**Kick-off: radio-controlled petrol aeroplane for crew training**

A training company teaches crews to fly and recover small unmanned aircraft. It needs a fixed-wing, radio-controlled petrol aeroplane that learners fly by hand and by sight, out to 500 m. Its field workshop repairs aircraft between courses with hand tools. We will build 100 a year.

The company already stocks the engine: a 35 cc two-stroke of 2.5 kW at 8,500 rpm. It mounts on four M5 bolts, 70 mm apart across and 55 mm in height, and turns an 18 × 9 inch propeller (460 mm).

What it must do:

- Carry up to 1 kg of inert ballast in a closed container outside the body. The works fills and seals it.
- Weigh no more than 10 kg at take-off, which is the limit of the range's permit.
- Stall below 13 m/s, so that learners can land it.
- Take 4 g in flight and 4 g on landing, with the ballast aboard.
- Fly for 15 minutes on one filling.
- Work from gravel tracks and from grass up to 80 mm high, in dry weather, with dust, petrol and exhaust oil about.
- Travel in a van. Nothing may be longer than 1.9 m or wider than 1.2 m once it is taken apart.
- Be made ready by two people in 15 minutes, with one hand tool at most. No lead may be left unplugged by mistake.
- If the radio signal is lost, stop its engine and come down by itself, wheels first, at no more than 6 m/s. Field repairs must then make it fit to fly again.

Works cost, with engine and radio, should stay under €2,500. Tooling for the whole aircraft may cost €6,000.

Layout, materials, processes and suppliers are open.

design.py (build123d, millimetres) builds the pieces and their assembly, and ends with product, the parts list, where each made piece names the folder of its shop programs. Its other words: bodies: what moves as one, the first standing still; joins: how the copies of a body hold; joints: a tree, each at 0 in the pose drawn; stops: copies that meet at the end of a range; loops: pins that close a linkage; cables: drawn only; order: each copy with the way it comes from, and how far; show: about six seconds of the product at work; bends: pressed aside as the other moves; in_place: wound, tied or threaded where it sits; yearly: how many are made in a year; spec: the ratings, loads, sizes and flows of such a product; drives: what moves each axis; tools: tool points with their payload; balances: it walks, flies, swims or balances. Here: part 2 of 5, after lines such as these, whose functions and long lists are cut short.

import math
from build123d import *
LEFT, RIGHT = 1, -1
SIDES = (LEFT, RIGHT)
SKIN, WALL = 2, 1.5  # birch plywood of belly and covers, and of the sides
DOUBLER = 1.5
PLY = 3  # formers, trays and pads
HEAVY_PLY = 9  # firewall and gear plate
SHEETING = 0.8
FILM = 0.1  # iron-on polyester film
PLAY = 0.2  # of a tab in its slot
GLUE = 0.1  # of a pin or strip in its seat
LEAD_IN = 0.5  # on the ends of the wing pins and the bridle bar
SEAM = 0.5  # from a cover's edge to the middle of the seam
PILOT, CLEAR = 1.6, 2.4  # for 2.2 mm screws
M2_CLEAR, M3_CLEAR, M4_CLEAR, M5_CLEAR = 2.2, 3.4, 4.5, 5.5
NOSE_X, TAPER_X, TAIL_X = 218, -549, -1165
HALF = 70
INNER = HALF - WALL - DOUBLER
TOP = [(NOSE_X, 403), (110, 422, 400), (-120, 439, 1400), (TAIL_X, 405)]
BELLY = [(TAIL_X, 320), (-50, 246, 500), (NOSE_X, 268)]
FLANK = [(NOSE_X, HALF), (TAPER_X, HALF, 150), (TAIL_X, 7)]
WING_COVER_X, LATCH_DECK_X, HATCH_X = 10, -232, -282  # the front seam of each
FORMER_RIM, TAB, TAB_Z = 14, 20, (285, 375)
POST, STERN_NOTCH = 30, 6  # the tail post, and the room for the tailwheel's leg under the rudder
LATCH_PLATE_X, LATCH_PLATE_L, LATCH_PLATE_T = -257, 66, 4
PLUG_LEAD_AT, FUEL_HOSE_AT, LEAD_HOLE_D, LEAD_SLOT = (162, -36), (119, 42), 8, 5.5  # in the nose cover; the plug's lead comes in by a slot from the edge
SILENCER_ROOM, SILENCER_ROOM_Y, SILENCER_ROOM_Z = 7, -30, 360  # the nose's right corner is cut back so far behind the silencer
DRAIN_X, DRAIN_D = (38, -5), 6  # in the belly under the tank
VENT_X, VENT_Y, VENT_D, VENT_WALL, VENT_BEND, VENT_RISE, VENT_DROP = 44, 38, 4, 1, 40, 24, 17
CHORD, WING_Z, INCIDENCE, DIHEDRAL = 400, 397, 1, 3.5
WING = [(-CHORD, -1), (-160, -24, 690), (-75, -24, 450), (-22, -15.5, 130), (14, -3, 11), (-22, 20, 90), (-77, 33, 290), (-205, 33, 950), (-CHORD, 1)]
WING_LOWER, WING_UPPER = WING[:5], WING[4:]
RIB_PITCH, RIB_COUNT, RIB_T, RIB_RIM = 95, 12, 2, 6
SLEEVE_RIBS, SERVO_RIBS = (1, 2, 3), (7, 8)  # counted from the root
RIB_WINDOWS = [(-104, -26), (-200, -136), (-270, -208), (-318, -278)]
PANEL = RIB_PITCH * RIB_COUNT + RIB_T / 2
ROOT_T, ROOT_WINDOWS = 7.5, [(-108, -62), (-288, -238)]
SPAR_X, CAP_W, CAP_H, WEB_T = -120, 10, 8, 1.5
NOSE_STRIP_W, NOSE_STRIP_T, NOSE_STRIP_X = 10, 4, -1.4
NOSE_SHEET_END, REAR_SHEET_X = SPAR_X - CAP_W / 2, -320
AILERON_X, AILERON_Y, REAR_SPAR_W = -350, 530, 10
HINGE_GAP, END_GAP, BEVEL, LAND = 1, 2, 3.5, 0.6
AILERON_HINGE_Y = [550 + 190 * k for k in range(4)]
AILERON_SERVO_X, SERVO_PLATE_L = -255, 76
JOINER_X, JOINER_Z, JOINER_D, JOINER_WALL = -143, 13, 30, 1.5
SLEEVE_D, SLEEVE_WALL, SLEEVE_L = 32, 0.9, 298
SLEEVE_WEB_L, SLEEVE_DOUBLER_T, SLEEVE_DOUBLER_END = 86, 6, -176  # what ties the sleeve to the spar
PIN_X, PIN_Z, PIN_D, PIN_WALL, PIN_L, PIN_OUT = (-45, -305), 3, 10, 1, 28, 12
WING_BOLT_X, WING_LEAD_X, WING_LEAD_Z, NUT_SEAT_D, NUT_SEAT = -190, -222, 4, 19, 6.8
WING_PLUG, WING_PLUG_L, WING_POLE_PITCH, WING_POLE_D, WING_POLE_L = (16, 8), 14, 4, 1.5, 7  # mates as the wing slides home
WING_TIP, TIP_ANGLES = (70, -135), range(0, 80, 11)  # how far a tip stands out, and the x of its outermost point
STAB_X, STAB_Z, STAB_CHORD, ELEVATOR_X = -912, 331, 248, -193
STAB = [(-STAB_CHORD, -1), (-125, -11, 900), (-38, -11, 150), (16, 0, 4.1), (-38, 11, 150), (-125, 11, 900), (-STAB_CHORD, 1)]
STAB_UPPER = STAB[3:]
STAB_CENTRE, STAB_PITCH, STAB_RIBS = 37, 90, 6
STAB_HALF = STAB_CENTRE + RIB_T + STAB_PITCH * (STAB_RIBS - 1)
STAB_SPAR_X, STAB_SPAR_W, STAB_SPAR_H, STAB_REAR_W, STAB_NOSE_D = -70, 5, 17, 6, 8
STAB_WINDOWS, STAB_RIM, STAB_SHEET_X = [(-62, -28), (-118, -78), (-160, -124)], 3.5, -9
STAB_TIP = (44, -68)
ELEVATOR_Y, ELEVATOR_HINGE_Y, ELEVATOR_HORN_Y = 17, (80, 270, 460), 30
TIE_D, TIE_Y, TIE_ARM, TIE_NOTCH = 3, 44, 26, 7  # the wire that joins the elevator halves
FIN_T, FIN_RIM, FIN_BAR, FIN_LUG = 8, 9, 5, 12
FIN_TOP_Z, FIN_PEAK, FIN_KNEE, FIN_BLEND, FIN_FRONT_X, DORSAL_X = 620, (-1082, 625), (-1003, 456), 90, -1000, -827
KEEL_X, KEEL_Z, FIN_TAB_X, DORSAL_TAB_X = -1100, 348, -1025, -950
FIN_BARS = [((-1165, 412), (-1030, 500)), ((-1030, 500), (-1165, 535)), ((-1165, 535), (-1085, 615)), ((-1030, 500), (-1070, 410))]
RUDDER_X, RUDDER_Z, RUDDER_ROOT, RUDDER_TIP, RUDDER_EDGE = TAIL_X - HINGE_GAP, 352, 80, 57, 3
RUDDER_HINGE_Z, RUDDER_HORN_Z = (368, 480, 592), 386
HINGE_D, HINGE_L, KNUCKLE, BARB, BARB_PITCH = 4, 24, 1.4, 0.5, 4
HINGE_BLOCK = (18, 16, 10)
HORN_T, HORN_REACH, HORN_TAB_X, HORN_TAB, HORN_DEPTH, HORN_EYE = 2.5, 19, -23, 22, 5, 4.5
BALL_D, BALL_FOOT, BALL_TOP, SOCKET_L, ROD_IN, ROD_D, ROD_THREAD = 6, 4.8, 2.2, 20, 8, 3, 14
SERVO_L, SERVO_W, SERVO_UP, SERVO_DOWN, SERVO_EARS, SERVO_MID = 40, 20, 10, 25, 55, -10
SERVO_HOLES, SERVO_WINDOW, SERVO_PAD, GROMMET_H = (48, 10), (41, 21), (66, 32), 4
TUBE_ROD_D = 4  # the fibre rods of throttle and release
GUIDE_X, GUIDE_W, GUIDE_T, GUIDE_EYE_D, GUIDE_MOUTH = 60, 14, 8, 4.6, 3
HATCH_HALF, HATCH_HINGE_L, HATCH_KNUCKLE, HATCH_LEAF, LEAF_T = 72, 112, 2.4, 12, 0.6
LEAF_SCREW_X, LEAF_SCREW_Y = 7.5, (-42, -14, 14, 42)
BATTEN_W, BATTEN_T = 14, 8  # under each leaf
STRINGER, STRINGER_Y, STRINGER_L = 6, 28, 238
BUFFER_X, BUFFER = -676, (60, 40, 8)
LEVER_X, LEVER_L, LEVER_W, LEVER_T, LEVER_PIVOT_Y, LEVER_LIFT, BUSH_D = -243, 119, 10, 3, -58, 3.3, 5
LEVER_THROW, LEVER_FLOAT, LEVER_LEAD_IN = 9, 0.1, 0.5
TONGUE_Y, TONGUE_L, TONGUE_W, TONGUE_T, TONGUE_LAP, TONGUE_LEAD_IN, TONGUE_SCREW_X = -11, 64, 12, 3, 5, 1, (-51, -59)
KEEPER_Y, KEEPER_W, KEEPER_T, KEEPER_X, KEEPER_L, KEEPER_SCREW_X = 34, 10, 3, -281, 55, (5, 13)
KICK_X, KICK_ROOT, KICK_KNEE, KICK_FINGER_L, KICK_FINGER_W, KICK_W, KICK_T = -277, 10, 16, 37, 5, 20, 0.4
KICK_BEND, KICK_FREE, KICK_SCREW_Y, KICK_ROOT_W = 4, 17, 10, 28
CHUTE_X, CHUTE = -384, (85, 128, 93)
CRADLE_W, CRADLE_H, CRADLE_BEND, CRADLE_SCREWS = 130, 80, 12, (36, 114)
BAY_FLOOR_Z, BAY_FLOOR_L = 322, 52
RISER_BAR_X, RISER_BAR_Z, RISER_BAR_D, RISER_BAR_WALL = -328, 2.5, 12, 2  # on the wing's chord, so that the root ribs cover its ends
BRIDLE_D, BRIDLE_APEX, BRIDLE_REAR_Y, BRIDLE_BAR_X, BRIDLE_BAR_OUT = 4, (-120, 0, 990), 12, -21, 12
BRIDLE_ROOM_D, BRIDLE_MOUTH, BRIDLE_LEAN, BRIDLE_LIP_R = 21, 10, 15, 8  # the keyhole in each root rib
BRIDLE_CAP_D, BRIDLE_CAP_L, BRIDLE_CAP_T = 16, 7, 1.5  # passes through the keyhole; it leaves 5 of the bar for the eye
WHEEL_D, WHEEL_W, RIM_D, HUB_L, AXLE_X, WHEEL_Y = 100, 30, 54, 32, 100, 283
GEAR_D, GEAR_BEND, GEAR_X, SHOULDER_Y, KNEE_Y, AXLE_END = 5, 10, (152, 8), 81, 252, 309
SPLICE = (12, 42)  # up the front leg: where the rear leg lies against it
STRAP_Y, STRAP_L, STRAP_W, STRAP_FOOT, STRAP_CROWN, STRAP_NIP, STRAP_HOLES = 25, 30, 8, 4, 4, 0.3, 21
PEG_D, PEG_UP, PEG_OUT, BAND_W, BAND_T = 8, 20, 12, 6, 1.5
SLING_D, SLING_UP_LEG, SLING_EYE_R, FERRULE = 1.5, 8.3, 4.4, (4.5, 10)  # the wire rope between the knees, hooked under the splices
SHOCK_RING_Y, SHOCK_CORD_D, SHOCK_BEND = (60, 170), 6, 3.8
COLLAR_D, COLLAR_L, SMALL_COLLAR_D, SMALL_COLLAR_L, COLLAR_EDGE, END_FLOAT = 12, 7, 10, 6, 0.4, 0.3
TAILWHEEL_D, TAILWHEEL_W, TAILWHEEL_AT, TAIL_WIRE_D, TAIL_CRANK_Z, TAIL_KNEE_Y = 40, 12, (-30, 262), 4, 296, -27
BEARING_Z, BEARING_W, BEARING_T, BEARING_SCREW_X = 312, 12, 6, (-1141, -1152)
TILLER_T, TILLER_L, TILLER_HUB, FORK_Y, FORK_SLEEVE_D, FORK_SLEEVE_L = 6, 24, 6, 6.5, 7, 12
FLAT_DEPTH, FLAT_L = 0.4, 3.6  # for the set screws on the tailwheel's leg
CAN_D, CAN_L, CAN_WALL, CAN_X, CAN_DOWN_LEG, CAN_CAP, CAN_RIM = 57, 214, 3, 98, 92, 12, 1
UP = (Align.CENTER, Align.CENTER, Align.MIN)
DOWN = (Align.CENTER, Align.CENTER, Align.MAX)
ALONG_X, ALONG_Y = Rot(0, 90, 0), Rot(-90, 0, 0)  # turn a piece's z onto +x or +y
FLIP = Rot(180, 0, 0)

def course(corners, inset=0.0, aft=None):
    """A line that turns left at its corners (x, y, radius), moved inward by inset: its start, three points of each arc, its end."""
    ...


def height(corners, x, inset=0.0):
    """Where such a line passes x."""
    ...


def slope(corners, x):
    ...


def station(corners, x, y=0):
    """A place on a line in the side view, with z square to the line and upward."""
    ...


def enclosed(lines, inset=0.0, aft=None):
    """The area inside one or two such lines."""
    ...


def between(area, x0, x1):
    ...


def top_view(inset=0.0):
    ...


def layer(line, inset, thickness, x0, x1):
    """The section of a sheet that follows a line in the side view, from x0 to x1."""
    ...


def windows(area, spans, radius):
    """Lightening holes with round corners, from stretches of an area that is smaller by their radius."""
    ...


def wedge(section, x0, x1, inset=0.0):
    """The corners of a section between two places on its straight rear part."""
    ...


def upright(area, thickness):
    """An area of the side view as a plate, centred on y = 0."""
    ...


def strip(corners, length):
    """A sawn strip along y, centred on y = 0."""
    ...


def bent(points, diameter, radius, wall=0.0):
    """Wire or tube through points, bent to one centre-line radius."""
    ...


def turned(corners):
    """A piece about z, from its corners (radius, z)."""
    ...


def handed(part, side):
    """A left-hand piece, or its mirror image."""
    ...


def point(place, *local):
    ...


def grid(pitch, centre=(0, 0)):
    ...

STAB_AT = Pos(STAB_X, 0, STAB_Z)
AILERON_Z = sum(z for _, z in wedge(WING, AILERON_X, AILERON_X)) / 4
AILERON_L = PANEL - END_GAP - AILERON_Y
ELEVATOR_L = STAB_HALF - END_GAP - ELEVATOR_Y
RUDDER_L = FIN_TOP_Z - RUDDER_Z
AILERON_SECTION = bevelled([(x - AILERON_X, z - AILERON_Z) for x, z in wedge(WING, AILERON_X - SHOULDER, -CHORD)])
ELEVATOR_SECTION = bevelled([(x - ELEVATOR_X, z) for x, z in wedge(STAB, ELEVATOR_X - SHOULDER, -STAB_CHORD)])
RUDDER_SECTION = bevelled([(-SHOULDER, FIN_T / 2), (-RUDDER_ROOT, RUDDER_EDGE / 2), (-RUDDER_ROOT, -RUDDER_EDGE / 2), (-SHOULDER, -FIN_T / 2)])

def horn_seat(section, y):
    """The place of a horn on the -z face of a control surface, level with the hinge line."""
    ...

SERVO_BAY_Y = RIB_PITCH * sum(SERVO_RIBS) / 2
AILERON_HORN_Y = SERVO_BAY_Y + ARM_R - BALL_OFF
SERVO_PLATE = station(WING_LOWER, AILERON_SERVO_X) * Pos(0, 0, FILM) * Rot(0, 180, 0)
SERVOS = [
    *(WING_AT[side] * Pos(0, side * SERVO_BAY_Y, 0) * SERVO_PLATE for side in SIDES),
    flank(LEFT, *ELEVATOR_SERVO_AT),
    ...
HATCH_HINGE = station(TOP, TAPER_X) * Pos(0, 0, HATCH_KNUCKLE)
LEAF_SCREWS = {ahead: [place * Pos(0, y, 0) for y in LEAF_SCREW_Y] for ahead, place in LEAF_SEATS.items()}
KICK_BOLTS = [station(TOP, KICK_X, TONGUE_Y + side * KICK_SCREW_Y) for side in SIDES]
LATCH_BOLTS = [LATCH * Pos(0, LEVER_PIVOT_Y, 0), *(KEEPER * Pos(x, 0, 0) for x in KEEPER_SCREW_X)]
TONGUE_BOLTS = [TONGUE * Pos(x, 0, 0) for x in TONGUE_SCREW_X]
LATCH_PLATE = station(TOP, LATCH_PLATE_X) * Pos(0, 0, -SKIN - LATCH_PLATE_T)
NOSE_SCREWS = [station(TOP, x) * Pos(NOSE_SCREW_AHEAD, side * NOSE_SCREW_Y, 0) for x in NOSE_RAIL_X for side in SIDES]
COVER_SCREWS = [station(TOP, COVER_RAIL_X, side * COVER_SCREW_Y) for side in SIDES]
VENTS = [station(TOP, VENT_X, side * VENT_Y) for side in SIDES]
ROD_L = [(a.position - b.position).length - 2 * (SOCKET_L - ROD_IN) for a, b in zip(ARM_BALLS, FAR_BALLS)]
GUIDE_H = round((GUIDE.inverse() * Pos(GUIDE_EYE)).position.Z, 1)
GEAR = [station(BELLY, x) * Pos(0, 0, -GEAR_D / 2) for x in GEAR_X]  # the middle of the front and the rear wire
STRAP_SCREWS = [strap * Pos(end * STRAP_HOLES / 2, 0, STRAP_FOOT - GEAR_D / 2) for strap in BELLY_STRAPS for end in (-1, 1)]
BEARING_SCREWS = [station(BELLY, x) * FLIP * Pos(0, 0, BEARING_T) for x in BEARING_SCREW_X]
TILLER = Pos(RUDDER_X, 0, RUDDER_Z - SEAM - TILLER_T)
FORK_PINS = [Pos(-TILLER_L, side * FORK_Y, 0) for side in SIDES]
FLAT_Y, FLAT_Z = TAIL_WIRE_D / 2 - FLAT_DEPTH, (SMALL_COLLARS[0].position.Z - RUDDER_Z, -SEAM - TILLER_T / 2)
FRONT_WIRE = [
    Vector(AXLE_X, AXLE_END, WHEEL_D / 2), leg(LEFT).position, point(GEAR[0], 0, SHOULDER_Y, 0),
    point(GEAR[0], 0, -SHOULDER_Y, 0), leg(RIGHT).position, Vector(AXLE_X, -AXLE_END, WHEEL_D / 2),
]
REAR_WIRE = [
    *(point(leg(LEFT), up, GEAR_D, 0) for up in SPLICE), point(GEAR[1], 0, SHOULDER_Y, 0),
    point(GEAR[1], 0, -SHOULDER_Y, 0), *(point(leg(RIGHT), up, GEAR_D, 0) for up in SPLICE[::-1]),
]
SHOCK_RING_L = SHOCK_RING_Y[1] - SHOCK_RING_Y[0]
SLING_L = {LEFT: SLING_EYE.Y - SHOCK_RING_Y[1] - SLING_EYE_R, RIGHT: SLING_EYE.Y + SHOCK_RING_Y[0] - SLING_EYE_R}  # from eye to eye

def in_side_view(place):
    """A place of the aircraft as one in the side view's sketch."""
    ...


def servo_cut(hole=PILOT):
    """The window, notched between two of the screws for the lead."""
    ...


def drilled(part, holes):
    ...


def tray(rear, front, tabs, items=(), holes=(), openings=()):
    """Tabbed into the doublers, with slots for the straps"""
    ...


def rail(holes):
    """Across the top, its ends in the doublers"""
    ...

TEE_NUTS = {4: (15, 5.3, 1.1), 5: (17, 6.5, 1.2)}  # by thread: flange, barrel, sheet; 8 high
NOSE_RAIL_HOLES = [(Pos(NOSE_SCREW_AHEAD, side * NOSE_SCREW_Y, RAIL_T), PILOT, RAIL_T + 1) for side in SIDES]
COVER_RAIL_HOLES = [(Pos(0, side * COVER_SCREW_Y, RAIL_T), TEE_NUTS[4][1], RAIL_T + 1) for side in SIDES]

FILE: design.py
def make_nose_rail():
    return rail(NOSE_RAIL_HOLES)


def make_cover_rail():
    return rail(COVER_RAIL_HOLES)


LATCH_PLATE_HOLES = [(LATCH_PLATE.inverse() * bolt * Pos(0, 0, -SKIN), CLEAR, LATCH_PLATE_T + 1) for bolt in KICK_BOLTS]


def make_latch_plate():
    """Under the latch deck; the wing cover and the hatch rest on its edges"""
    with BuildPart() as plate:
        Box(LATCH_PLATE_L, 2 * (INNER + DOUBLER), LATCH_PLATE_T, align=UP)
        with Locations(*[LATCH_PLATE.inverse() * bolt for bolt in LATCH_BOLTS]):
            Hole(M3_CLEAR / 2)
    return drilled(plate.part, LATCH_PLATE_HOLES)


def make_servo_pad():
    """Backs a servo's screws"""
    with BuildPart() as pad:
        with BuildSketch():
            with Locations((SERVO_MID, 0)):
                RectangleRounded(*SERVO_PAD, 3)
            add(servo_cut(), mode=Mode.SUBTRACT)
        extrude(amount=PLY)
    return pad.part


def panel(line, x0, x1, holes=(), half=None):
    """A sheet of the deck or the belly, out to the sides' outer faces."""
    with BuildPart() as sheet:
        add(upright(layer(line, 0, SKIN, x0, x1), 2 * (half or HALF)))
        if x0 < TAPER_X:
            extrude(top_view(), amount=2 * WING_Z, dir=(0, 0, 1), mode=Mode.INTERSECT)
        for place, diameter in holes:
            with Locations(place):
                Cylinder(diameter / 2, 8 * SKIN, mode=Mode.SUBTRACT)
    return sheet.part


def make_belly():
    holes = [*((screw, 3) for screw in STRAP_SCREWS), *((screw * Pos(0, 0, -BEARING_T), 3) for screw in BEARING_SCREWS), *((station(BELLY, x), DRAIN_D) for x in DRAIN_X)]
    return panel(BELLY, TAIL_X + STERN_NOTCH, NOSE_X, holes)


def make_nose_cover():
    holes = [
        *((screw, CLEAR) for screw in NOSE_SCREWS),
        *((vent, VENT_D + GLUE) for vent in VENTS),
        *((station(TOP, *at), LEAD_HOLE_D) for at in (PLUG_LEAD_AT, FUEL_HOSE_AT)),
    ]
    front = [(0, HALF), (0, SILENCER_ROOM_Y + SILENCER_ROOM), (-SILENCER_ROOM, SILENCER_ROOM_Y), (-SILENCER_ROOM, -HALF), (SKIN, -HALF), (SKIN, HALF)]
    with BuildPart() as cover:
        add(panel(TOP, WING_COVER_X + SEAM, NOSE_X, holes))
        with BuildSketch(station(TOP, NOSE_X)):
            Polygon(*front, align=None)
        with BuildSketch(station(TOP, *PLUG_LEAD_AT)):
            Rectangle(LEAD_SLOT, HALF, align=(Align.CENTER, Align.MAX))
        with BuildSketch(SERVOS[5]):
            add(servo_cut())
        extrude(amount=2 * SKIN, both=True, mode=Mode.SUBTRACT)
    return cover.part


def make_wing_cover():
    """It slides off to the right, from under the release rod and the keeper."""
    return panel(TOP, LATCH_DECK_X + SEAM, WING_COVER_X - SEAM, [(screw, M4_CLEAR) for screw in COVER_SCREWS])


def make_latch_deck():
    return panel(TOP, HATCH_X + SEAM, LATCH_DECK_X - SEAM, [*((bolt, M3_CLEAR) for bolt in LATCH_BOLTS), *((bolt, CLEAR) for bolt in KICK_BOLTS)])


def make_hatch():
    return panel(TOP, TAPER_X + SEAM, HATCH_X - SEAM, [*((bolt, M3_CLEAR) for bolt in TONGUE_BOLTS), *((screw, CLEAR) for screw in LEAF_SCREWS[1])], HATCH_HALF)


KEEL_REAR = TAIL_X + POST
FIN_SLOTS = [((KEEL_REAR + KEEL_X) / 2, KEEL_X - KEEL_REAR), (FIN_TAB_X, TAB), (DORSAL_TAB_X, TAB)]  # x and length


def make_rear_deck():
    with BuildPart() as deck:
        add(panel(TOP, TAIL_X, TAPER_X - SEAM, [(screw, CLEAR) for screw in LEAF_SCREWS[-1]]))
        for x, length in FIN_SLOTS:
            with Locations(station(TOP, x)):
                Box(length + 2 * PLAY, FIN_T + PLAY, 4 * SKIN, mode=Mode.SUBTRACT)
    return deck.part


# Hatch latch: the lever laps the tongue by 5 and clears it by 2 at the end of its throw; it never leaves the keeper's slot


def make_latch_lever():
    with BuildPart() as lever:
        with BuildSketch():
            with Locations((0, LEVER_L / 2)):
                SlotCenterToCenter(LEVER_L, LEVER_W, rotation=90)
        extrude(amount=LEVER_T)
        split(bisect_by=Plane((LEVER_LEAD_IN - LEVER_W / 2, 0, 0), z_dir=(1, 0, 1)))  # lead-in under its rear edge
        Hole(BUSH_D / 2)
        with Locations((0, LEVER_L)):
            Hole(1)  # M2
    return lever.part


BUSH_L = LEVER_LIFT + LEVER_T + LEVER_FLOAT
BUSH_OUTLINE = [(1.6, 0), (4.5, 0), (4.5, LEVER_LIFT), (BUSH_D / 2 - 0.04, LEVER_LIFT), (BUSH_D / 2 - 0.04, BUSH_L - 0.3), (BUSH_D / 2 - 0.34, BUSH_L), (1.6, BUSH_L)]


def make_lever_bush():
    return turned(BUSH_OUTLINE)


def make_hatch_tongue():
    with BuildPart() as tongue:
        with BuildSketch():
            with Locations((-TONGUE_L / 2, 0)):
                RectangleRounded(TONGUE_L, TONGUE_W, 3)
            with Locations(*[(x, 0) for x in TONGUE_SCREW_X]):
                Circle(M3_CLEAR / 2, mode=Mode.SUBTRACT)
        extrude(amount=TONGUE_T)
        split(bisect_by=Plane((-TONGUE_LEAD_IN, 0, TONGUE_T), z_dir=(-1, 0, -1)))  # lead-in on its tip
    return tongue.part


KEEPER_SHELF, KEEPER_UNDER = LEVER_LIFT - LEVER_FLOAT / 2, LEVER_LIFT + LEVER_T + 0.3
KEEPER_H = KEEPER_UNDER + KEEPER_T
KEEPER_HOLES = [(Pos(x, 0, KEEPER_T), M3_CLEAR, KEEPER_T + 1) for x in KEEPER_SCREW_X]


def make_lever_keeper():
    """Its slot holds the lever down against the hatch, and up at the tongue's height; its nose stands clear of the wing cover."""
    step, seam = KEEPER_SCREW_X[1] + 4, LATCH_DECK_X - SEAM - KEEPER_X
    corners = [
        (0, 0), (seam, 0), (seam + 1, 1), (KEEPER_L, 1), (KEEPER_L, KEEPER_SHELF), (step + 8, KEEPER_SHELF),
        (step + 8, KEEPER_UNDER), (KEEPER_L, KEEPER_UNDER), (KEEPER_L, KEEPER_H), (step, KEEPER_H), (step, KEEPER_T), (0, KEEPER_T),
    ]
    return drilled(strip(corners, KEEPER_W), KEEPER_HOLES)


def hatch_leaf(ahead):
    """One leaf of a small piano hinge, with every second knuckle."""
    pitch = HATCH_HINGE_L / 7
    with BuildPart() as leaf:
        with Locations((ahead * (HATCH_LEAF + HATCH_KNUCKLE + PLAY) / 2, 0, -HATCH_KNUCKLE)):
            Box(HATCH_LEAF - HATCH_KNUCKLE - PLAY, HATCH_HINGE_L, LEAF_T, align=UP)
        for k in range(-3 if ahead < 0 else -2, 4, 2):
            with Locations(Pos(0, k * pitch, 0) * ALONG_Y):
                Cylinder(HATCH_KNUCKLE, pitch - PLAY)
            with Locations((ahead * HATCH_KNUCKLE, k * pitch, -HATCH_KNUCKLE)):
                Box(2 * HATCH_KNUCKLE, pitch - PLAY, LEAF_T, align=UP)
        with Locations(*[HATCH_HINGE.inverse() * screw for screw in LEAF_SCREWS[ahead]]):
            Hole(CLEAR / 2)
        with Locations(ALONG_Y):
            Cylinder(1 if ahead < 0 else 1.05, HATCH_HINGE_L - 1, mode=Mode.ADD if ahead < 0 else Mode.SUBTRACT)
    return leaf.part


def make_deck_leaf():
    return hatch_leaf(-1)


def make_hatch_leaf():
    return hatch_leaf(1)


BATTEN_HOLES = [(Pos(0, y, 0), PILOT, BATTEN_T + 1) for y in LEAF_SCREW_Y]


def make_hinge_batten():
    """Takes a leaf's screws"""
    with BuildPart() as batten:
        Box(BATTEN_W, HATCH_HINGE_L, BATTEN_T, align=DOWN)
    return drilled(batten.part, BATTEN_HOLES)


def make_hatch_stringer():
    """Keeps the hatch flat against the kick spring and the wind"""
    with BuildPart() as stringer:
        Box(STRINGER_L, STRINGER, STRINGER, align=DOWN)
    return stringer.part


def make_hatch_buffer():
    """The open hatch lands on it, near the middle of its length."""
    with BuildPart() as buffer:
        with BuildSketch():
            RectangleRounded(*BUFFER[:2], 4)
        extrude(amount=BUFFER[2])
    return buffer.part


KICK_ANGLE = math.asin(LATCH_PLATE_T / KICK_FINGER_L)
KICK_LINE = [(-KICK_KNEE - KICK_FINGER_L * math.cos(KICK_ANGLE), LATCH_PLATE_T - KICK_T), (-KICK_KNEE, -KICK_T, KICK_BEND), (KICK_ROOT, -KICK_T)]


def make_kick_spring():
    """Bent further than it sits: it lifts the freed hatch 11 into the wind, with 2 N at the tongue"""
    with BuildSketch() as plan:
        with Locations((KICK_ROOT, 0)):
            RectangleRounded(2 * KICK_ROOT - 4, KICK_ROOT_W, 2, align=(Align.MAX, Align.CENTER))
        with Locations(*[(0, side * (KICK_W - KICK_FINGER_W) / 2) for side in SIDES]):
            Rectangle(2 * KICK_FINGER_L, KICK_FINGER_W, align=(Align.MAX, Align.CENTER))
        with Locations(*[(0, side * KICK_SCREW_Y) for side in SIDES]):
            Circle(CLEAR / 2, mode=Mode.SUBTRACT)
    with BuildPart() as spring:
        add(upright(layer(KICK_LINE, 0, KICK_T, KICK_LINE[0][0], KICK_ROOT), KICK_ROOT_W))
        extrude(plan.sketch, amount=2 * LATCH_PLATE_T, both=True, mode=Mode.INTERSECT)
    return spring.part


def make_rod_guide():
    """Steadies the release rod, which is pressed in through its mouth."""
    with BuildPart() as guide:
        with BuildSketch(Plane.YZ):
            Rectangle(GUIDE_W, GUIDE_H, align=(Align.CENTER, Align.MIN))
            with Locations((0, GUIDE_H)):
                Circle(GUIDE_W / 2)
                Circle(GUIDE_EYE_D / 2, mode=Mode.SUBTRACT)
                Rectangle(GUIDE_MOUTH, GUIDE_W, align=(Align.CENTER, Align.MIN), mode=Mode.SUBTRACT)
        extrude(amount=GUIDE_T / 2, both=True)
    return guide.part


# Parachute bay

BAY_FLOOR_HOLES = [(Pos(x, y, PLY), PILOT, PLY + 1) for x, y in grid(CRADLE_SCREWS)]
CRADLE_HALF = CHUTE[0] / 2 + SHEETING
CRADLE_LINE = [(-CRADLE_HALF, CRADLE_H), (-CRADLE_HALF, 0, CRADLE_BEND), (CRADLE_HALF, 0, CRADLE_BEND), (CRADLE_HALF, CRADLE_H)]
BRIDLE_BAR_L = 2 * (HALF + BRIDLE_BAR_OUT)


def make_bay_floor():
    """The tail's leads run under it, and the tank passes over it."""
    return drilled(tray(-BAY_FLOOR_L / 2, BAY_FLOOR_L / 2, [0], openings=[(0, 0, BAY_FLOOR_L - 20, 76)]), BAY_FLOOR_HOLES)


def make_cradle():
    """A smooth trough that the parachute slides out of."""
    with BuildPart() as cradle:
        with BuildSketch(Plane.XZ):
            for inset, mode in ((0, Mode.ADD), (SHEETING, Mode.SUBTRACT)):
                with Locations((0, CRADLE_H)):
                    RectangleRounded(2 * (CRADLE_HALF - inset), 2 * (CRADLE_H - inset), CRADLE_BEND - inset, mode=mode)
            Rectangle(4 * CRADLE_HALF, 2 * CRADLE_H, mode=Mode.INTERSECT)
        extrude(amount=CRADLE_W / 2, both=True)
        with Locations(*grid(CRADLE_SCREWS)):
            Hole(CLEAR / 2)
    return cradle.part


def make_parachute():
    """Packed in its bag, with the pilot chute on top."""
    with BuildPart() as pack:
        Box(*CHUTE, align=UP)
        fillet(pack.edges(), CRADLE_BEND + 6)
    return pack.part


def make_riser_bar():
    """Through both sides and doublers; it bears the opening shock."""
    return tube(RISER_BAR_D, RISER_BAR_WALL, 2 * HALF)


def make_bridle_bar():
    """Through both sides and doublers; its ends stand into the wing's roots and take the bridle's front legs"""
    return tube(RISER_BAR_D, RISER_BAR_WALL, BRIDLE_BAR_L, LEAD_IN)


def make_bridle_cap():
    """Over an end of the bridle bar; it keeps the leg's eye on when the wing is off"""
    bore, outside = (RISER_BAR_D + GLUE) / 2, BRIDLE_CAP_D / 2
    return turned([(0, 0), (bore, 0), (bore, -BRIDLE_CAP_L), (outside, -BRIDLE_CAP_L), (outside, BRIDLE_CAP_T), (0, BRIDLE_CAP_T)])


# Wing

CAP_Z = [height(WING_LOWER, SPAR_X, FILM + SHEETING) + CAP_H / 2, height(WING_UPPER, SPAR_X, FILM + SHEETING) - CAP_H / 2]
WEB_Z, WEB_H = sum(CAP_Z) / 2, CAP_Z[1] - CAP_Z[0] - CAP_H
REAR_SPAR_BACK = AILERON_X + HINGE_GAP
REAR_SPAR_FRONT = REAR_SPAR_BACK + REAR_SPAR_W
PLAIN_RIBS = [k for k in range(1, RIB_COUNT + 1) if k not in SLEEVE_RIBS + SERVO_RIBS]


def sleeve_centre(y):
    """The sleeve runs level, so it sinks through the rising panel."""
    return JOINER_X, JOINER_Z - y * math.tan(math.radians(DIHEDRAL))


def rib(number):
    """Let in for the sheeting at nose and tail; slotted from below to drop over the web"""
    spans = list(RIB_WINDOWS)
    if number in SLEEVE_RIBS:
        spans[1] = (spans[1][0], JOINER_X - SLEEVE_D)
    with BuildSketch() as outline:
        add(enclosed([WING], FILM + SHEETING, REAR_SPAR_FRONT))
        add(between(enclosed([WING], FILM, REAR_SPAR_FRONT), REAR_SHEET_X + SEAM, NOSE_SHEET_END - SEAM))
        add(windows(enclosed([WING], RIB_RIM + (number in SERVO_RIBS) + 3, spans[-1][0]), spans, 3), mode=Mode.SUBTRACT)
        for z, out in zip(CAP_Z, (-1, 1)):
            with Locations((SPAR_X, z + out * CAP_H / 2)):
                Rectangle(CAP_W + GLUE, 2 * CAP_H, mode=Mode.SUBTRACT)
        with Locations((SPAR_X, WEB_Z - WEB_H / 2)):
            Rectangle(WEB_T + GLUE, WEB_H, mode=Mode.SUBTRACT)
        with Locations((NOSE_STRIP_X, 0)):
            Rectangle(2 * NOSE_STRIP_W, NOSE_STRIP_T + GLUE, mode=Mode.SUBTRACT)
        if number in SLEEVE_RIBS:
            with Locations(sleeve_centre(number * RIB_PITCH)):
                Circle(SLEEVE_D / 2 + 0.15, mode=Mode.SUBTRACT)
        if number in SERVO_RIBS:
            with Locations(in_side_view(SERVO_PLATE * Pos(SERVO_MID, 0, 0))):
                Rectangle(SERVO_PLATE_L + PLAY, 2 * PLY, mode=Mode.SUBTRACT)
    return upright(outline.sketch, PLY if number in SLEEVE_RIBS else RIB_T)


def make_rib():
    return rib(PLAIN_RIBS[0])


def make_servo_rib():
    return rib(SERVO_RIBS[0])


def make_inner_sleeve_rib():
    return rib(SLEEVE_RIBS[0])


def make_middle_sleeve_rib():
    return rib(SLEEVE_RIBS[1])


def make_outer_sleeve_rib():
    return rib(SLEEVE_RIBS[2])


def root_rib_blank(side):
    with BuildPart() as piece:
        with BuildSketch(Plane.XZ) as outline:
            add(enclosed([WING], 0, REAR_SPAR_BACK))
            add(windows(enclosed([WING], 10, ROOT_WINDOWS[1][0]), ROOT_WINDOWS, 4), mode=Mode.SUBTRACT)
            with Locations((WING_LEAD_X, WING_LEAD_Z)):
                Rectangle(*(size + GLUE for size in WING_PLUG), mode=Mode.SUBTRACT)
            for x, z, diameter in [(JOINER_X, JOINER_Z, SLEEVE_D + GLUE), (WING_BOLT_X, 0, TEE_NUTS[5][1]), *((x, PIN_Z, PIN_D + GLUE) for x in PIN_X)]:
                with Locations((x, z)):
                    Circle(diameter / 2, mode=Mode.SUBTRACT)
            # Room for the eye of a bridle leg, which leaves upward or over the rounded rear lip
            keyhole = Location((BRIDLE_BAR_X, RISER_BAR_Z), BRIDLE_LEAN)
            with Locations(keyhole):
                Circle(BRIDLE_ROOM_D / 2, mode=Mode.SUBTRACT)
                Rectangle(BRIDLE_MOUTH, 2 * BRIDLE_ROOM_D, align=(Align.CENTER, Align.MIN), mode=Mode.SUBTRACT)
            fillet(outline.vertices().sort_by_distance(point(keyhole, -BRIDLE_MOUTH / 2, BRIDLE_ROOM_D, 0))[0], BRIDLE_LIP_R)
        extrude(amount=-HEAVY_PLY)
    return handed(piece.part, side)


def root_rib(side):
    """Flat against the fuselage; its outer face leans by the dihedral"""
    with BuildPart() as piece:
        add(root_rib_blank(LEFT))
        split(bisect_by=Plane(Location((0, ROOT_T, 0), (DIHEDRAL, 0, 0)) * ALONG_Y), keep=Keep.BOTTOM)
        with Locations(Pos(WING_BOLT_X, NUT_SEAT, 0) * ALONG_Y):
            Cylinder(NUT_SEAT_D / 2, HEAVY_PLY, align=UP, mode=Mode.SUBTRACT)
    return handed(piece.part, side)


def make_left_root_rib():
    return root_rib(LEFT)


def make_right_root_rib():
    return root_rib(RIGHT)


def make_spar_web():
    """From the root along x; slotted from above for the ribs, lightened outboard"""
    with BuildPart() as web:
        with BuildSketch(Plane.XZ):
            Rectangle(PANEL, WEB_H, align=(Align.MIN, Align.CENTER))
            for k in range(1, RIB_COUNT + 1):
                with Locations((k * RIB_PITCH, WEB_H / 2)):
                    Rectangle((PLY if k in SLEEVE_RIBS else RIB_T) + GLUE, WEB_H, mode=Mode.SUBTRACT)
            with Locations(*[((k + 0.5) * RIB_PITCH, 0) for k in range(5, RIB_COUNT)]):
                SlotOverall(64, 18, mode=Mode.SUBTRACT)
        extrude(amount=WEB_T / 2, both=True)
    return web.part


CAP_BACK = SPAR_X - CAP_W / 2
SLEEVE_WEB_T = CAP_BACK - JOINER_X - SLEEVE_D / 2
SLEEVE_DOUBLER_Y = (SLEEVE_DOUBLER_T / 2, SLEEVE_RIBS[-1] * RIB_PITCH - (PLY + SLEEVE_DOUBLER_T) / 2)
SLEEVE_WEB_Y = (SLEEVE_DOUBLER_T + SLEEVE_WEB_L / 2, 1.5 * RIB_PITCH, SLEEVE_DOUBLER_Y[1] - (SLEEVE_DOUBLER_T + SLEEVE_WEB_L) / 2)


def make_sleeve_web():
    """Between two ribs, glued behind both spar caps and filleted along the sleeve"""
    with BuildPart() as web:
        Box(SLEEVE_WEB_T, SLEEVE_WEB_L, WEB_H + 2 * CAP_H, align=(Align.MAX, Align.CENTER, Align.CENTER))
    return web.part


def sleeve_doubler(y):
    """On a rib where the joiner bears; its nose goes between the spar caps, up to the web"""
    with BuildSketch() as outline:
        add(between(enclosed([WING], FILM + SEAM), SLEEVE_DOUBLER_END, CAP_BACK))
        with Locations((SPAR_X - WEB_T / 2, WEB_Z)):
            Rectangle(CAP_W, WEB_H - GLUE, align=(Align.MAX, Align.CENTER))
        with Locations(sleeve_centre(y)):
            Circle(SLEEVE_D / 2 + 0.25, mode=Mode.SUBTRACT)
    return upright(outline.sketch, SLEEVE_DOUBLER_T)


def make_root_doubler():
    return sleeve_doubler(SLEEVE_DOUBLER_Y[0])


def make_sleeve_doubler():
    return sleeve_doubler(SLEEVE_DOUBLER_Y[1])


def make_spar_cap():
    with BuildPart() as cap:
        Box(CAP_W, PANEL, CAP_H)
    return cap.part


def make_leading_edge():
    with BuildPart() as edge:
        Box(NOSE_STRIP_W, PANEL, NOSE_STRIP_T)
    return edge.part


REAR_SPAR_SECTION = [(x - AILERON_X, z - AILERON_Z) for x, z in wedge(WING, REAR_SPAR_FRONT, REAR_SPAR_BACK, FILM + SHEETING)]
TRAILING_SECTION = [(x - AILERON_X, z - AILERON_Z) for x, z in wedge(WING, REAR_SPAR_BACK, -CHORD)]
TRAILING_Y = (0.6 - ROOT_T, AILERON_Y - END_GAP)


def hinge_holes(stations, ahead):
    """For hinge points, into the fixed part ahead of the hinge line or the moving part behind it."""
    return [(Pos(ahead * HINGE_GAP, y, 0) * Rot(0, -90 * ahead, 0), HINGE_D + GLUE, HINGE_L) for y in stations]


HINGE_BLOCK_HOLES = [(Rot(0, -90, 0), HINGE_D + GLUE, HINGE_BLOCK[0] + 1)]


def make_hinge_block():
    """On the front of a rear spar, for the rest of a hinge point's barbs"""
    with BuildPart() as block:
        Box(*HINGE_BLOCK, align=(Align.MIN, Align.CENTER, Align.CENTER))
    return drilled(block.part, HINGE_BLOCK_HOLES)


def rear_spar_holes(side):
    return hinge_holes([side * (y - PANEL / 2) for y in AILERON_HINGE_Y], 1)


def make_left_rear_spar():
    return drilled(strip(REAR_SPAR_SECTION, PANEL), rear_spar_holes(LEFT))


def make_right_rear_spar():
    return drilled(strip(REAR_SPAR_SECTION, PANEL), rear_spar_holes(RIGHT))


def make_trailing_edge():
    return strip(TRAILING_SECTION, TRAILING_Y[1] - TRAILING_Y[0])


def wrap(section, inset, thickness, aft):
    """The section of a skin that runs round the nose."""
    with BuildSketch() as skin:
        add(enclosed([section], inset, REAR_SPAR_BACK if section is WING else aft))
        add(enclosed([section], inset + thickness, (REAR_SPAR_BACK if section is WING else aft) - 1), mode=Mode.SUBTRACT)
    return between(skin.sketch, aft, 20)


def make_nose_sheeting():
    """One wrap from cap to cap closes the torsion box."""
    return upright(wrap(WING, FILM, SHEETING, NOSE_SHEET_END), PANEL)


REAR_SHEET_W = REAR_SHEET_X - REAR_SPAR_BACK - SEAM


def make_rear_sheeting():
    with BuildPart() as sheet:
        Box(REAR_SHEET_W, PANEL, SHEETING)
    return sheet.part

def wing_film(side):
    with BuildPart() as film:
        add(upright(wrap(WING, 0, FILM, REAR_SPAR_BACK), PANEL))
        with BuildSketch(Pos(0, side * (SERVO_BAY_Y - PANEL / 2), 0) * SERVO_PLATE * Pos(SERVO_MID, 0, 0)):
            RectangleRounded(SERVO_EARS + 5, SERVO_W + 6, 3)
        extrude(amount=1, both=True, mode=Mode.SUBTRACT)
    return film.part


def make_left_wing_film():
    return wing_film(LEFT)


def make_right_wing_film():
    return wing_film(RIGHT)


def make_servo_plate():
    """Let into the underside of two ribs"""
    with BuildPart() as plate:
        with BuildSketch():
            with Locations((SERVO_MID, 0)):
                Rectangle(SERVO_PLATE_L, RIB_PITCH + RIB_T)
                with Locations((0, -30), (0, 30)):
                    SlotOverall(54, 16, mode=Mode.SUBTRACT)
            add(servo_cut(), mode=Mode.SUBTRACT)
        extrude(amount=-PLY)
    return plate.part


def tube(diameter, wall, length, lead_in=0.0):
    with BuildPart() as piece:
        Cylinder(diameter / 2, length)
        if lead_in:
            chamfer(piece.edges().filter_by(GeomType.CIRCLE), lead_in)
        if wall:
            Hole(diameter / 2 - wall)
    return piece.part


JOINER_L = 2 * (HALF + SLEEVE_L) - 1


def make_wing_joiner():
    """Too long for the lathe, so its ends are sawn square and eased by hand"""
    return tube(JOINER_D, JOINER_WALL, JOINER_L)


def make_wing_sleeve():
    return tube(SLEEVE_D, SLEEVE_WALL, SLEEVE_L)


def make_centre_sleeve():
    return tube(SLEEVE_D, SLEEVE_WALL, 2 * HALF)


def make_sleeve_stop():
    return tube(SLEEVE_D, 0, RIB_T)


def make_wing_pin():
    return tube(PIN_D, PIN_WALL, PIN_L, LEAD_IN)


def tip(section, reach, pole, side):
    with BuildPart() as block:
        for angle in map(math.radians, TIP_ANGLES):
            size = math.cos(angle)
            with BuildSketch(Plane.XZ.offset(-reach * math.sin(angle) / math.sin(math.radians(TIP_ANGLES[-1])))):
                add(enclosed([[(pole + (x - pole) * size, *(v * size for v in rest)) for x, *rest in section]]))
        loft()
    return handed(block.part, side)


def make_left_wing_tip():
    return tip(WING, *WING_TIP, LEFT)


def make_right_wing_tip():
    return tip(WING, *WING_TIP, RIGHT)




def horn_slot(y):
    with BuildSketch() as slot:
        with Locations((HORN_TAB_X, y)):
            SlotCenterToCenter(HORN_TAB, HORN_T + GLUE)
    return slot.sketch


def control_surface(section, length, holes, cuts):
    """A bevelled strip, drilled for its hinges, with cuts square to its -z face."""
    with BuildPart() as surface:
        add(strip(section, length))
        with BuildSketch(horn_seat(section, 0)):
            add(cuts)
        extrude(amount=20, both=True, mode=Mode.SUBTRACT)
    return drilled(surface.part, holes)


AILERON_MID = AILERON_Y + AILERON_L / 2
ELEVATOR_MID = ELEVATOR_Y + ELEVATOR_L / 2
RUDDER_MID = RUDDER_Z + RUDDER_L / 2


def aileron_holes(side):
    return hinge_holes([side * (y - AILERON_MID) for y in AILERON_HINGE_Y], -1)


def aileron_cuts(side):
    return horn_slot(side * (AILERON_HORN_Y - AILERON_MID))


def aileron(side):
    return control_surface(AILERON_SECTION, AILERON_L, aileron_holes(side), aileron_cuts(side))


def make_left_aileron():
    return aileron(LEFT)


def make_right_aileron():
    return aileron(RIGHT)


def elevator_holes(side):
    arm = (Pos(1 - TIE_NOTCH, side * (ELEVATOR_MID - TIE_Y), 0) * ALONG_X, TIE_D + GLUE, TIE_ARM - TIE_NOTCH + 2)
    return hinge_holes([side * (ELEVATOR_MID - y) for y in ELEVATOR_HINGE_Y], -1) + [arm]


def elevator_cuts(side):
    """Notched at its inner end for the wire; the left half takes the horn."""
    with BuildSketch() as cuts:
        with Locations((0, side * (ELEVATOR_MID - ELEVATOR_Y))):
            RectangleRounded(2 * TIE_NOTCH, 2 * (TIE_Y - ELEVATOR_Y + 5), 2)
        if side == LEFT:
            add(horn_slot(ELEVATOR_MID - ELEVATOR_HORN_Y))
    return cuts.sketch


def elevator(side):
    return control_surface(ELEVATOR_SECTION, ELEVATOR_L, elevator_holes(side), elevator_cuts(side))


def make_left_elevator():
    return elevator(LEFT)


def make_right_elevator():
    return elevator(RIGHT)


TIE_WIRE = [(-TIE_ARM, TIE_Y, 0), (-HINGE_GAP, TIE_Y, 0), (-HINGE_GAP, -TIE_Y, 0), (-TIE_ARM, -TIE_Y, 0)]


def make_elevator_wire():
    return bent(TIE_WIRE, TIE_D, 2 * TIE_D)


RUDDER_HOLES = hinge_holes([RUDDER_MID - z for z in RUDDER_HINGE_Z], -1)
RUDDER_RAKE = [(-RUDDER_ROOT, RUDDER_L / 2), (-RUDDER_TIP, -RUDDER_L / 2)]  # its trailing edge, from the foot to the top


def rudder_cuts():
    (x0, y0), (x1, y1) = RUDDER_RAKE
    with BuildSketch() as cuts:
        Polygon((x0, y0), (x1, y1), (x1, y1 - 8), (x0 - 8, y1 - 8), (x0 - 8, y0 + 8), (x0, y0 + 8), align=None)
        add(horn_slot(RUDDER_MID - RUDDER_HORN_Z))
    return cuts.sketch


def make_rudder():
    return control_surface(RUDDER_SECTION, RUDDER_L, RUDDER_HOLES, rudder_cuts())


def make_horn():
    """Its tab is bonded in the slot, and its eye stands over the hinge line"""
    with BuildSketch() as outline:
        with Locations((0, -HORN_REACH)):
            Circle(HORN_EYE)
        rear, front = HORN_TAB_X - HORN_TAB / 2 - 4, HORN_TAB_X + HORN_TAB / 2 + 4
        Polygon((rear, 0), (rear, -2), (-2, -HORN_REACH - 3), (3, -HORN_REACH + 2), (front, 0), align=None)
        with Locations((HORN_TAB_X, HORN_DEPTH / 2)):
            Rectangle(HORN_TAB, HORN_DEPTH)
        with Locations(*[(HORN_TAB_X + end * (HORN_TAB / 2 + 0.9), 0.9) for end in (-1, 1)]):
            Circle(1.3, mode=Mode.SUBTRACT)  # reliefs for the cutter
        with Locations((0, -HORN_REACH)):
            Circle(M2_CLEAR / 2, mode=Mode.SUBTRACT)
    return upright(outline.sketch, HORN_T)


def pushrod(length):
    """M3 at both ends."""
    with BuildPart() as rod:
        Cylinder(ROD_D / 2, round(length), align=UP)
    return rod.part


def make_aileron_rod():
    return pushrod(ROD_L[0])


def make_elevator_rod():
    return pushrod(ROD_L[2])


def make_rudder_rod():
    return pushrod(ROD_L[3])


def tube_rod(length):
    """A fibre tube with an M3 stud bonded in each end; its bore is left out"""
    end = [(0, 0), (ROD_D / 2, 0), (ROD_D / 2, ROD_THREAD), (TUBE_ROD_D / 2, ROD_THREAD)]
    return turned(end + [(radius, round(length) - z) for radius, z in end[::-1]])


def make_throttle_rod():
    return tube_rod(ROD_L[4])


def make_release_rod():
    return tube_rod(ROD_L[5])


# Tailplane and fin

STAB_BACK = ELEVATOR_X + HINGE_GAP
STAB_REAR_SECTION = [(x - ELEVATOR_X, z) for x, z in wedge(STAB, STAB_BACK + STAB_REAR_W, STAB_BACK, FILM)]
STAB_REAR_HOLES = hinge_holes([side * y for side in SIDES for y in ELEVATOR_HINGE_Y], 1)
STAB_NOSE_X = course(STAB)[1][2][1].X - FILM - STAB_NOSE_D / 2
STAB_RIB_Y = [side * (STAB_CENTRE + RIB_T / 2 + k * STAB_PITCH) for side in SIDES for k in range(STAB_RIBS)]


TAPER = slope(FLANK, STAB_X)
CENTRE_RIBS = [STAB_AT * Pos(STAB_SPAR_X, side * height(FLANK, STAB_X + STAB_SPAR_X, PLY / 2), 0) * Rot(0, 0, side * TAPER) * Pos(-STAB_SPAR_X, 0, 0) for side in SIDES]


def stab_rib(inset, thickness, skew=0):
    """Threaded on the spar, seated on the round leading edge; skew: its angle to the line of flight"""
    slack = thickness / 2 * math.tan(math.radians(skew))
    rear, nose = (STAB_SPAR_X + (x - STAB_SPAR_X) / math.cos(math.radians(skew)) + end * slack for x, end in ((STAB_BACK + STAB_REAR_W, 1), (STAB_NOSE_X, -1)))
    with BuildSketch() as holes:
        for x0, x1 in STAB_WINDOWS:
            Polygon(*wedge(STAB, x1, x0, STAB_RIM), align=None)
        fillet(holes.vertices(), 2)
    with BuildSketch() as outline:
        add(between(enclosed([STAB], inset, rear), STAB_BACK, nose - 2.5))
        add(holes.sketch, mode=Mode.SUBTRACT)
        with Locations((nose, 0)):
            Circle((STAB_NOSE_D + GLUE / 2) / 2, mode=Mode.SUBTRACT)
        with Locations((STAB_SPAR_X, 0)):
            Rectangle(STAB_SPAR_W + GLUE + 2 * slack, STAB_SPAR_H + GLUE, mode=Mode.SUBTRACT)
    return upright(outline.sketch, thickness)


def make_tail_rib():
    return stab_rib(FILM, RIB_T)


def make_tail_centre_rib():
    """It lies under a side and its saddle from end to end"""
    return stab_rib(SHEETING, PLY, TAPER)


def make_tail_spar():
    with BuildPart() as spar:
        Box(STAB_SPAR_W, 2 * STAB_HALF, STAB_SPAR_H)
    return spar.part


def make_tail_rear_spar():
    return drilled(strip(STAB_REAR_SECTION, 2 * STAB_HALF), STAB_REAR_HOLES)


def make_tail_leading_edge():
    return tube(STAB_NOSE_D, 0, 2 * STAB_HALF)


def make_tail_sheeting():
    """Carries the tailplane where it passes the sides, which bear over the centre ribs"""
    return upright(layer(STAB_UPPER, 0, SHEETING, STAB_BACK + STAB_REAR_W + SEAM, STAB_SHEET_X), 2 * STAB_CENTRE)


def make_tail_film():
    return upright(wrap(STAB, 0, FILM, STAB_BACK), STAB_HALF - STAB_CENTRE)


def make_tail_tip():
    return tip(STAB, *STAB_TIP, LEFT)


FIN_AT = Pos(TAIL_X, 0, height(TOP, TAIL_X))
FIN_HOLES = [(FIN_AT.inverse() * Pos(TAIL_X, 0, z) * Rot(0, -90, 0), HINGE_D + GLUE, HINGE_L) for z in RUDDER_HINGE_Z[1:]]


def fin_area(x0, x1, tabs=()):
    """A stretch of fin and dorsal strake, with tabs (x, length, lower z) through the deck."""
    foot = height(TOP, DORSAL_X)
    with BuildSketch() as whole:
        Polygon((TAIL_X, height(TOP, TAIL_X)), (DORSAL_X, foot), (DORSAL_X, foot + 2), FIN_KNEE, FIN_PEAK, (TAIL_X, FIN_TOP_Z), align=None)
        fillet(whole.vertices().sort_by_distance((*FIN_KNEE, 0))[0], FIN_BLEND)
        fillet(whole.vertices().sort_by_distance((*FIN_PEAK, 0))[0], 6)
    with BuildSketch() as area:
        add(between(whole.sketch, x0, x1))
        for x, length, z in tabs:
            with Locations((x, z)):
                Rectangle(length, height(TOP, x) + 2 - z, align=(Align.CENTER, Align.MIN))
    return area.sketch


def make_fin():
    """A truss, whose keel is glued to the tail post."""
    corners = [(TAIL_X, height(TOP, TAIL_X)), (FIN_FRONT_X, height(TOP, FIN_FRONT_X)), FIN_KNEE, FIN_PEAK, (TAIL_X, FIN_TOP_Z)]
    with BuildSketch() as bays:
        Polygon(*corners, align=None)
        offset(amount=-FIN_RIM, kind=Kind.INTERSECTION)
        for a, b in FIN_BARS:
            SlotCenterPoint(((a[0] + b[0]) / 2, (a[1] + b[1]) / 2), b, FIN_BAR, mode=Mode.SUBTRACT)
        with Locations(*[(TAIL_X, z) for z in RUDDER_HINGE_Z[1:]]):
            SlotCenterToCenter(2 * HINGE_L, FIN_LUG, mode=Mode.SUBTRACT)  # lugs for the hinge points
    with BuildSketch() as outline:
        add(fin_area(TAIL_X, FIN_FRONT_X, [(*FIN_SLOTS[0], KEEL_Z), (*FIN_SLOTS[1], height(TOP, FIN_TAB_X) - 8)]))
        add(bays.sketch, mode=Mode.SUBTRACT)
    return drilled(upright(Pos(-TAIL_X, -FIN_AT.position.Z) * outline.sketch, FIN_T), FIN_HOLES)


def make_fin_film():
    return upright(Pos(-TAIL_X, -FIN_AT.position.Z) * fin_area(TAIL_X, FIN_FRONT_X), FILM)


def make_dorsal_strake():
    return upright(Pos(-TAIL_X, -FIN_AT.position.Z) * fin_area(FIN_FRONT_X, DORSAL_X, [(*FIN_SLOTS[2], height(TOP, DORSAL_TAB_X) - 8)]), FIN_T)


# Landing gear


def local(points, origin):
    return [tuple(p - origin) for p in points]


FRONT_WIRE_PATH, REAR_WIRE_PATH = local(FRONT_WIRE, GEAR[0].position), local(REAR_WIRE, GEAR[1].position)
TAIL_AXLE = TAILWHEEL_W / 2 + SMALL_COLLAR_L + 2
TAIL_WIRE_PATH = [(0, 0, -SEAM), (0, 0, TAIL_CRANK_Z - RUDDER_Z), *((TAILWHEEL_AT[0], y, TAILWHEEL_AT[1] - RUDDER_Z) for y in (TAIL_KNEE_Y, TAIL_AXLE))]


def make_front_leg():
    return bent(FRONT_WIRE_PATH, GEAR_D, GEAR_BEND)


def make_rear_leg():
    return bent(REAR_WIRE_PATH, GEAR_D, GEAR_BEND)


def make_tailwheel_leg():
    """With flats for the set screws of the tiller and of the collar under the bearing."""
    with BuildPart() as wire:
        add(bent(TAIL_WIRE_PATH, TAIL_WIRE_D, 2 * TAIL_WIRE_D))
        with Locations(*[(0, FLAT_Y, z) for z in FLAT_Z]):
            Box(TAIL_WIRE_D, TAIL_WIRE_D, FLAT_L, align=(Align.CENTER, Align.MIN, Align.CENTER), mode=Mode.SUBTRACT)
    return wire.part


def sling(length):
    """Wire rope along y, with a swaged eye at each end; the eyes are drawn round"""
    with BuildPart() as rope:
        with Locations(ALONG_Y):
            Cylinder(SLING_D / 2, length - 2 * SLING_EYE_R - SLING_D)
        for end in (-1, 1):
            with Locations(Pos(0, end * (length / 2 - SLING_EYE_R), 0) * Rot(90 * end, 0, 0)):
                add(turned([(0, 0), (1, 0), (FERRULE[0] / 2, 3), (FERRULE[0] / 2, FERRULE[1]), (0, FERRULE[1])]))
            with Locations((0, end * length / 2, 0)):
                Torus(SLING_EYE_R, SLING_D / 2)
    return rope.part


def make_left_sling():
    return sling(SLING_L[LEFT])


def make_right_sling():
    return sling(SLING_L[RIGHT])


def make_shock_ring():
    """Stretched between the slings, it takes two thirds of the legs' bending as they spread"""
    with BuildPart() as cord:
        with BuildSketch(Plane.YZ, mode=Mode.PRIVATE) as outline:
            SlotCenterToCenter(SHOCK_RING_L, 2 * SHOCK_BEND)
        with BuildSketch(Plane.XZ):
            with Locations((0, SHOCK_BEND)):
                Circle(SHOCK_CORD_D / 2)
        sweep(path=outline.sketch.wire())
    return cord.part


def make_binding():
    """Copper wire, wound round both legs and soldered."""
    with BuildPart() as coil:
        with BuildSketch(Plane.YZ.offset(SPLICE[0] + 2)):
            with Locations((GEAR_D / 2, 0)):
                SlotCenterToCenter(GEAR_D, GEAR_D + 2)
                SlotCenterToCenter(GEAR_D, GEAR_D + GLUE / 2, mode=Mode.SUBTRACT)
        extrude(amount=SPLICE[1] - SPLICE[0] - 6)
    return coil.part


STRAP_HOLE_AT = [(Pos(end * STRAP_HOLES / 2, 0, STRAP_FOOT - GEAR_D / 2), M3_CLEAR, STRAP_FOOT + 1) for end in (-1, 1)]


def make_gear_strap():
    """A saddle over a leg that runs along y; its feet stand clear, so that the screws nip the leg"""
    with BuildSketch() as outline:
        Circle(GEAR_D / 2 + STRAP_CROWN)
        with Locations((0, -GEAR_D / 2)):
            Rectangle(STRAP_L, STRAP_FOOT, align=(Align.CENTER, Align.MIN))
            SlotCenterToCenter(GEAR_D, GEAR_D, rotation=90, mode=Mode.SUBTRACT)
        with Locations((0, STRAP_NIP - GEAR_D / 2)):
            Rectangle(STRAP_L, 10, align=(Align.CENTER, Align.MAX), mode=Mode.SUBTRACT)
    return drilled(upright(outline.sketch, STRAP_W), STRAP_HOLE_AT)


def make_gear_peg():
    return tube(PEG_D, 0, 2 * (HALF + PEG_OUT))


def loop_round(circles, thickness):
    """A band drawn tight round circles (x, y, radius)."""
    with BuildSketch() as band:
        for grown, mode in ((thickness, Mode.ADD), (0, Mode.SUBTRACT)):
            with BuildLine(mode=Mode.PRIVATE) as line:
                ends = []
                for (x0, y0, r0), (x1, y1, r1) in zip(circles, circles[1:] + circles[:1]):
                    out = math.atan2(y1 - y0, x1 - x0) - math.acos((r0 - r1) / math.hypot(x1 - x0, y1 - y0))
                    ends.append([Vector(x, y) + Vector(math.cos(out), math.sin(out)) * (r + grown) for x, y, r in ((x0, y0, r0), (x1, y1, r1))])
                for k, (a, b) in enumerate(ends):
                    Line(a, b)
                    TangentArc(b, ends[(k + 1) % len(ends)][0], tangent=b - a)
            add(Face(line.wire()), mode=mode)
    return band.sketch


def make_gear_band():
    """Rubber lashing from a peg down round the leg."""
    return upright(loop_round([(0, 0, GEAR_D / 2), (0, GEAR_D / 2 + PEG_UP, PEG_D / 2)], BAND_T), BAND_W)


def collar(diameter, length, shaft):
    with BuildPart() as ring:
        Cylinder(diameter / 2, length)
        chamfer(ring.edges().filter_by(GeomType.CIRCLE), COLLAR_EDGE)
        Hole((shaft + GLUE) / 2)
        with Locations(ALONG_X):
            Cylinder(1.5, diameter, align=UP, mode=Mode.SUBTRACT)  # M3
    return ring.part


def make_collar():
    return collar(COLLAR_D, COLLAR_L, GEAR_D)


def make_small_collar():
    return collar(SMALL_COLLAR_D, SMALL_COLLAR_L, TAIL_WIRE_D)


def tyre(diameter, width, rim):
    with BuildPart() as piece:
        with BuildSketch(Plane.XZ) as section:
            with Locations(((diameter + rim) / 4, 0)):
                Rectangle((diameter - rim) / 2, width)
            fillet(section.vertices().group_by(Axis.X)[-1], 0.4 * width)
            fillet(section.vertices().group_by(Axis.X)[0], 0.15 * width)
        revolve(axis=Axis.Z)
    return piece.part


def make_tyre():
    return tyre(WHEEL_D, WHEEL_W, RIM_D)


def make_tail_tyre():
    return tyre(TAILWHEEL_D, TAILWHEEL_W, TAILWHEEL_D / 2)


def wheel_hub(rim, width, length, axle):
    """Dished on both sides; its two sealed bearings are drawn as one with it, and only their inner rings meet the collars."""
    ring_r, boss_r, face = 0.8 * axle, 1.8 * axle, length / 2 - 0.5
    half = [(axle / 2 + 0.1, length / 2), (ring_r, length / 2), (ring_r, face), (boss_r, face), (boss_r, width / 6), (0.4 * rim, width / 5), (0.45 * rim, 0.4 * width), (rim / 2, 0.4 * width)]
    return turned(half + [(r, -z) for r, z in half[::-1]])


def make_wheel_hub():
    return wheel_hub(RIM_D, WHEEL_W, HUB_L, GEAR_D)


def make_tail_hub():
    return wheel_hub(TAILWHEEL_D / 2, TAILWHEEL_W, TAILWHEEL_W, TAIL_WIRE_D)


BEARING_AT = Pos(RUDDER_X, 0, BEARING_Z)
BEARING_TOP = TILLER.position.Z - END_FLOAT
BEARING_HOLES = [(FLIP, TAIL_WIRE_D + GLUE, BEARING_TOP - BEARING_Z + 1), *((BEARING_AT.inverse() * screw, 3, BEARING_T + 1) for screw in BEARING_SCREWS)]


def make_tailwheel_bearing():
    """An angle: its foot is screwed under the tail post, and its long bore stands in the post's notch, on the rudder's hinge line"""
    front, notch, rear = BEARING_SCREW_X[0] + 6, TAIL_X + STERN_NOTCH, RUDDER_X - 6
    corners = [(x, height(BELLY, x, inset)) for x, inset in ((notch, 0), (front, 0), (front, -BEARING_T), (RUDDER_X + 6, -BEARING_T))]
    corners += [(RUDDER_X + 6, BEARING_Z), (rear, BEARING_Z), (rear, BEARING_TOP), (notch, BEARING_TOP)]
    return drilled(strip([(x - RUDDER_X, z - BEARING_Z) for x, z in corners], BEARING_W), BEARING_HOLES)


TILLER_SET = Pos(0, TILLER_HUB, TILLER_T / 2) * ALONG_Y


def make_tiller():
    """On the tailwheel's leg; its two sleeved pins clasp the rudder's foot, and pass no load but the steering"""
    with BuildPart() as arm:
        with BuildSketch():
            Circle(TILLER_HUB)
            with Locations((-TILLER_L / 2, 0)):
                Rectangle(TILLER_L, TILLER_HUB)
            with Locations((-TILLER_L, 0)):
                SlotCenterToCenter(2 * FORK_Y, FORK_SLEEVE_D, rotation=90)
        extrude(amount=TILLER_T)
        Hole((TAIL_WIRE_D + GLUE) / 2)
        with Locations(*FORK_PINS):
            Hole(1.5)  # M3
        with Locations(TILLER_SET):
            Cylinder(1.5, TILLER_HUB, align=DOWN, mode=Mode.SUBTRACT)  # M3
    return arm.part


# Canister


def make_canister_tube():
    return tube(CAN_D, CAN_WALL, CAN_L - 2 * CAN_RIM)


CAN_BORE = CAN_D / 2 - CAN_WALL - GLUE / 2
CAP_OUTLINE = [(0, -CAN_CAP), (CAN_BORE - 0.5, -CAN_CAP), (CAN_BORE, 0.5 - CAN_CAP), (CAN_BORE, 0), (CAN_D / 2, 0), (CAN_D / 2, CAN_RIM), (CAN_BORE - 1, CAN_RIM), (CAN_BORE - 3, -3), (0, -3)]


def make_canister_cap():
    return turned(CAP_OUTLINE)
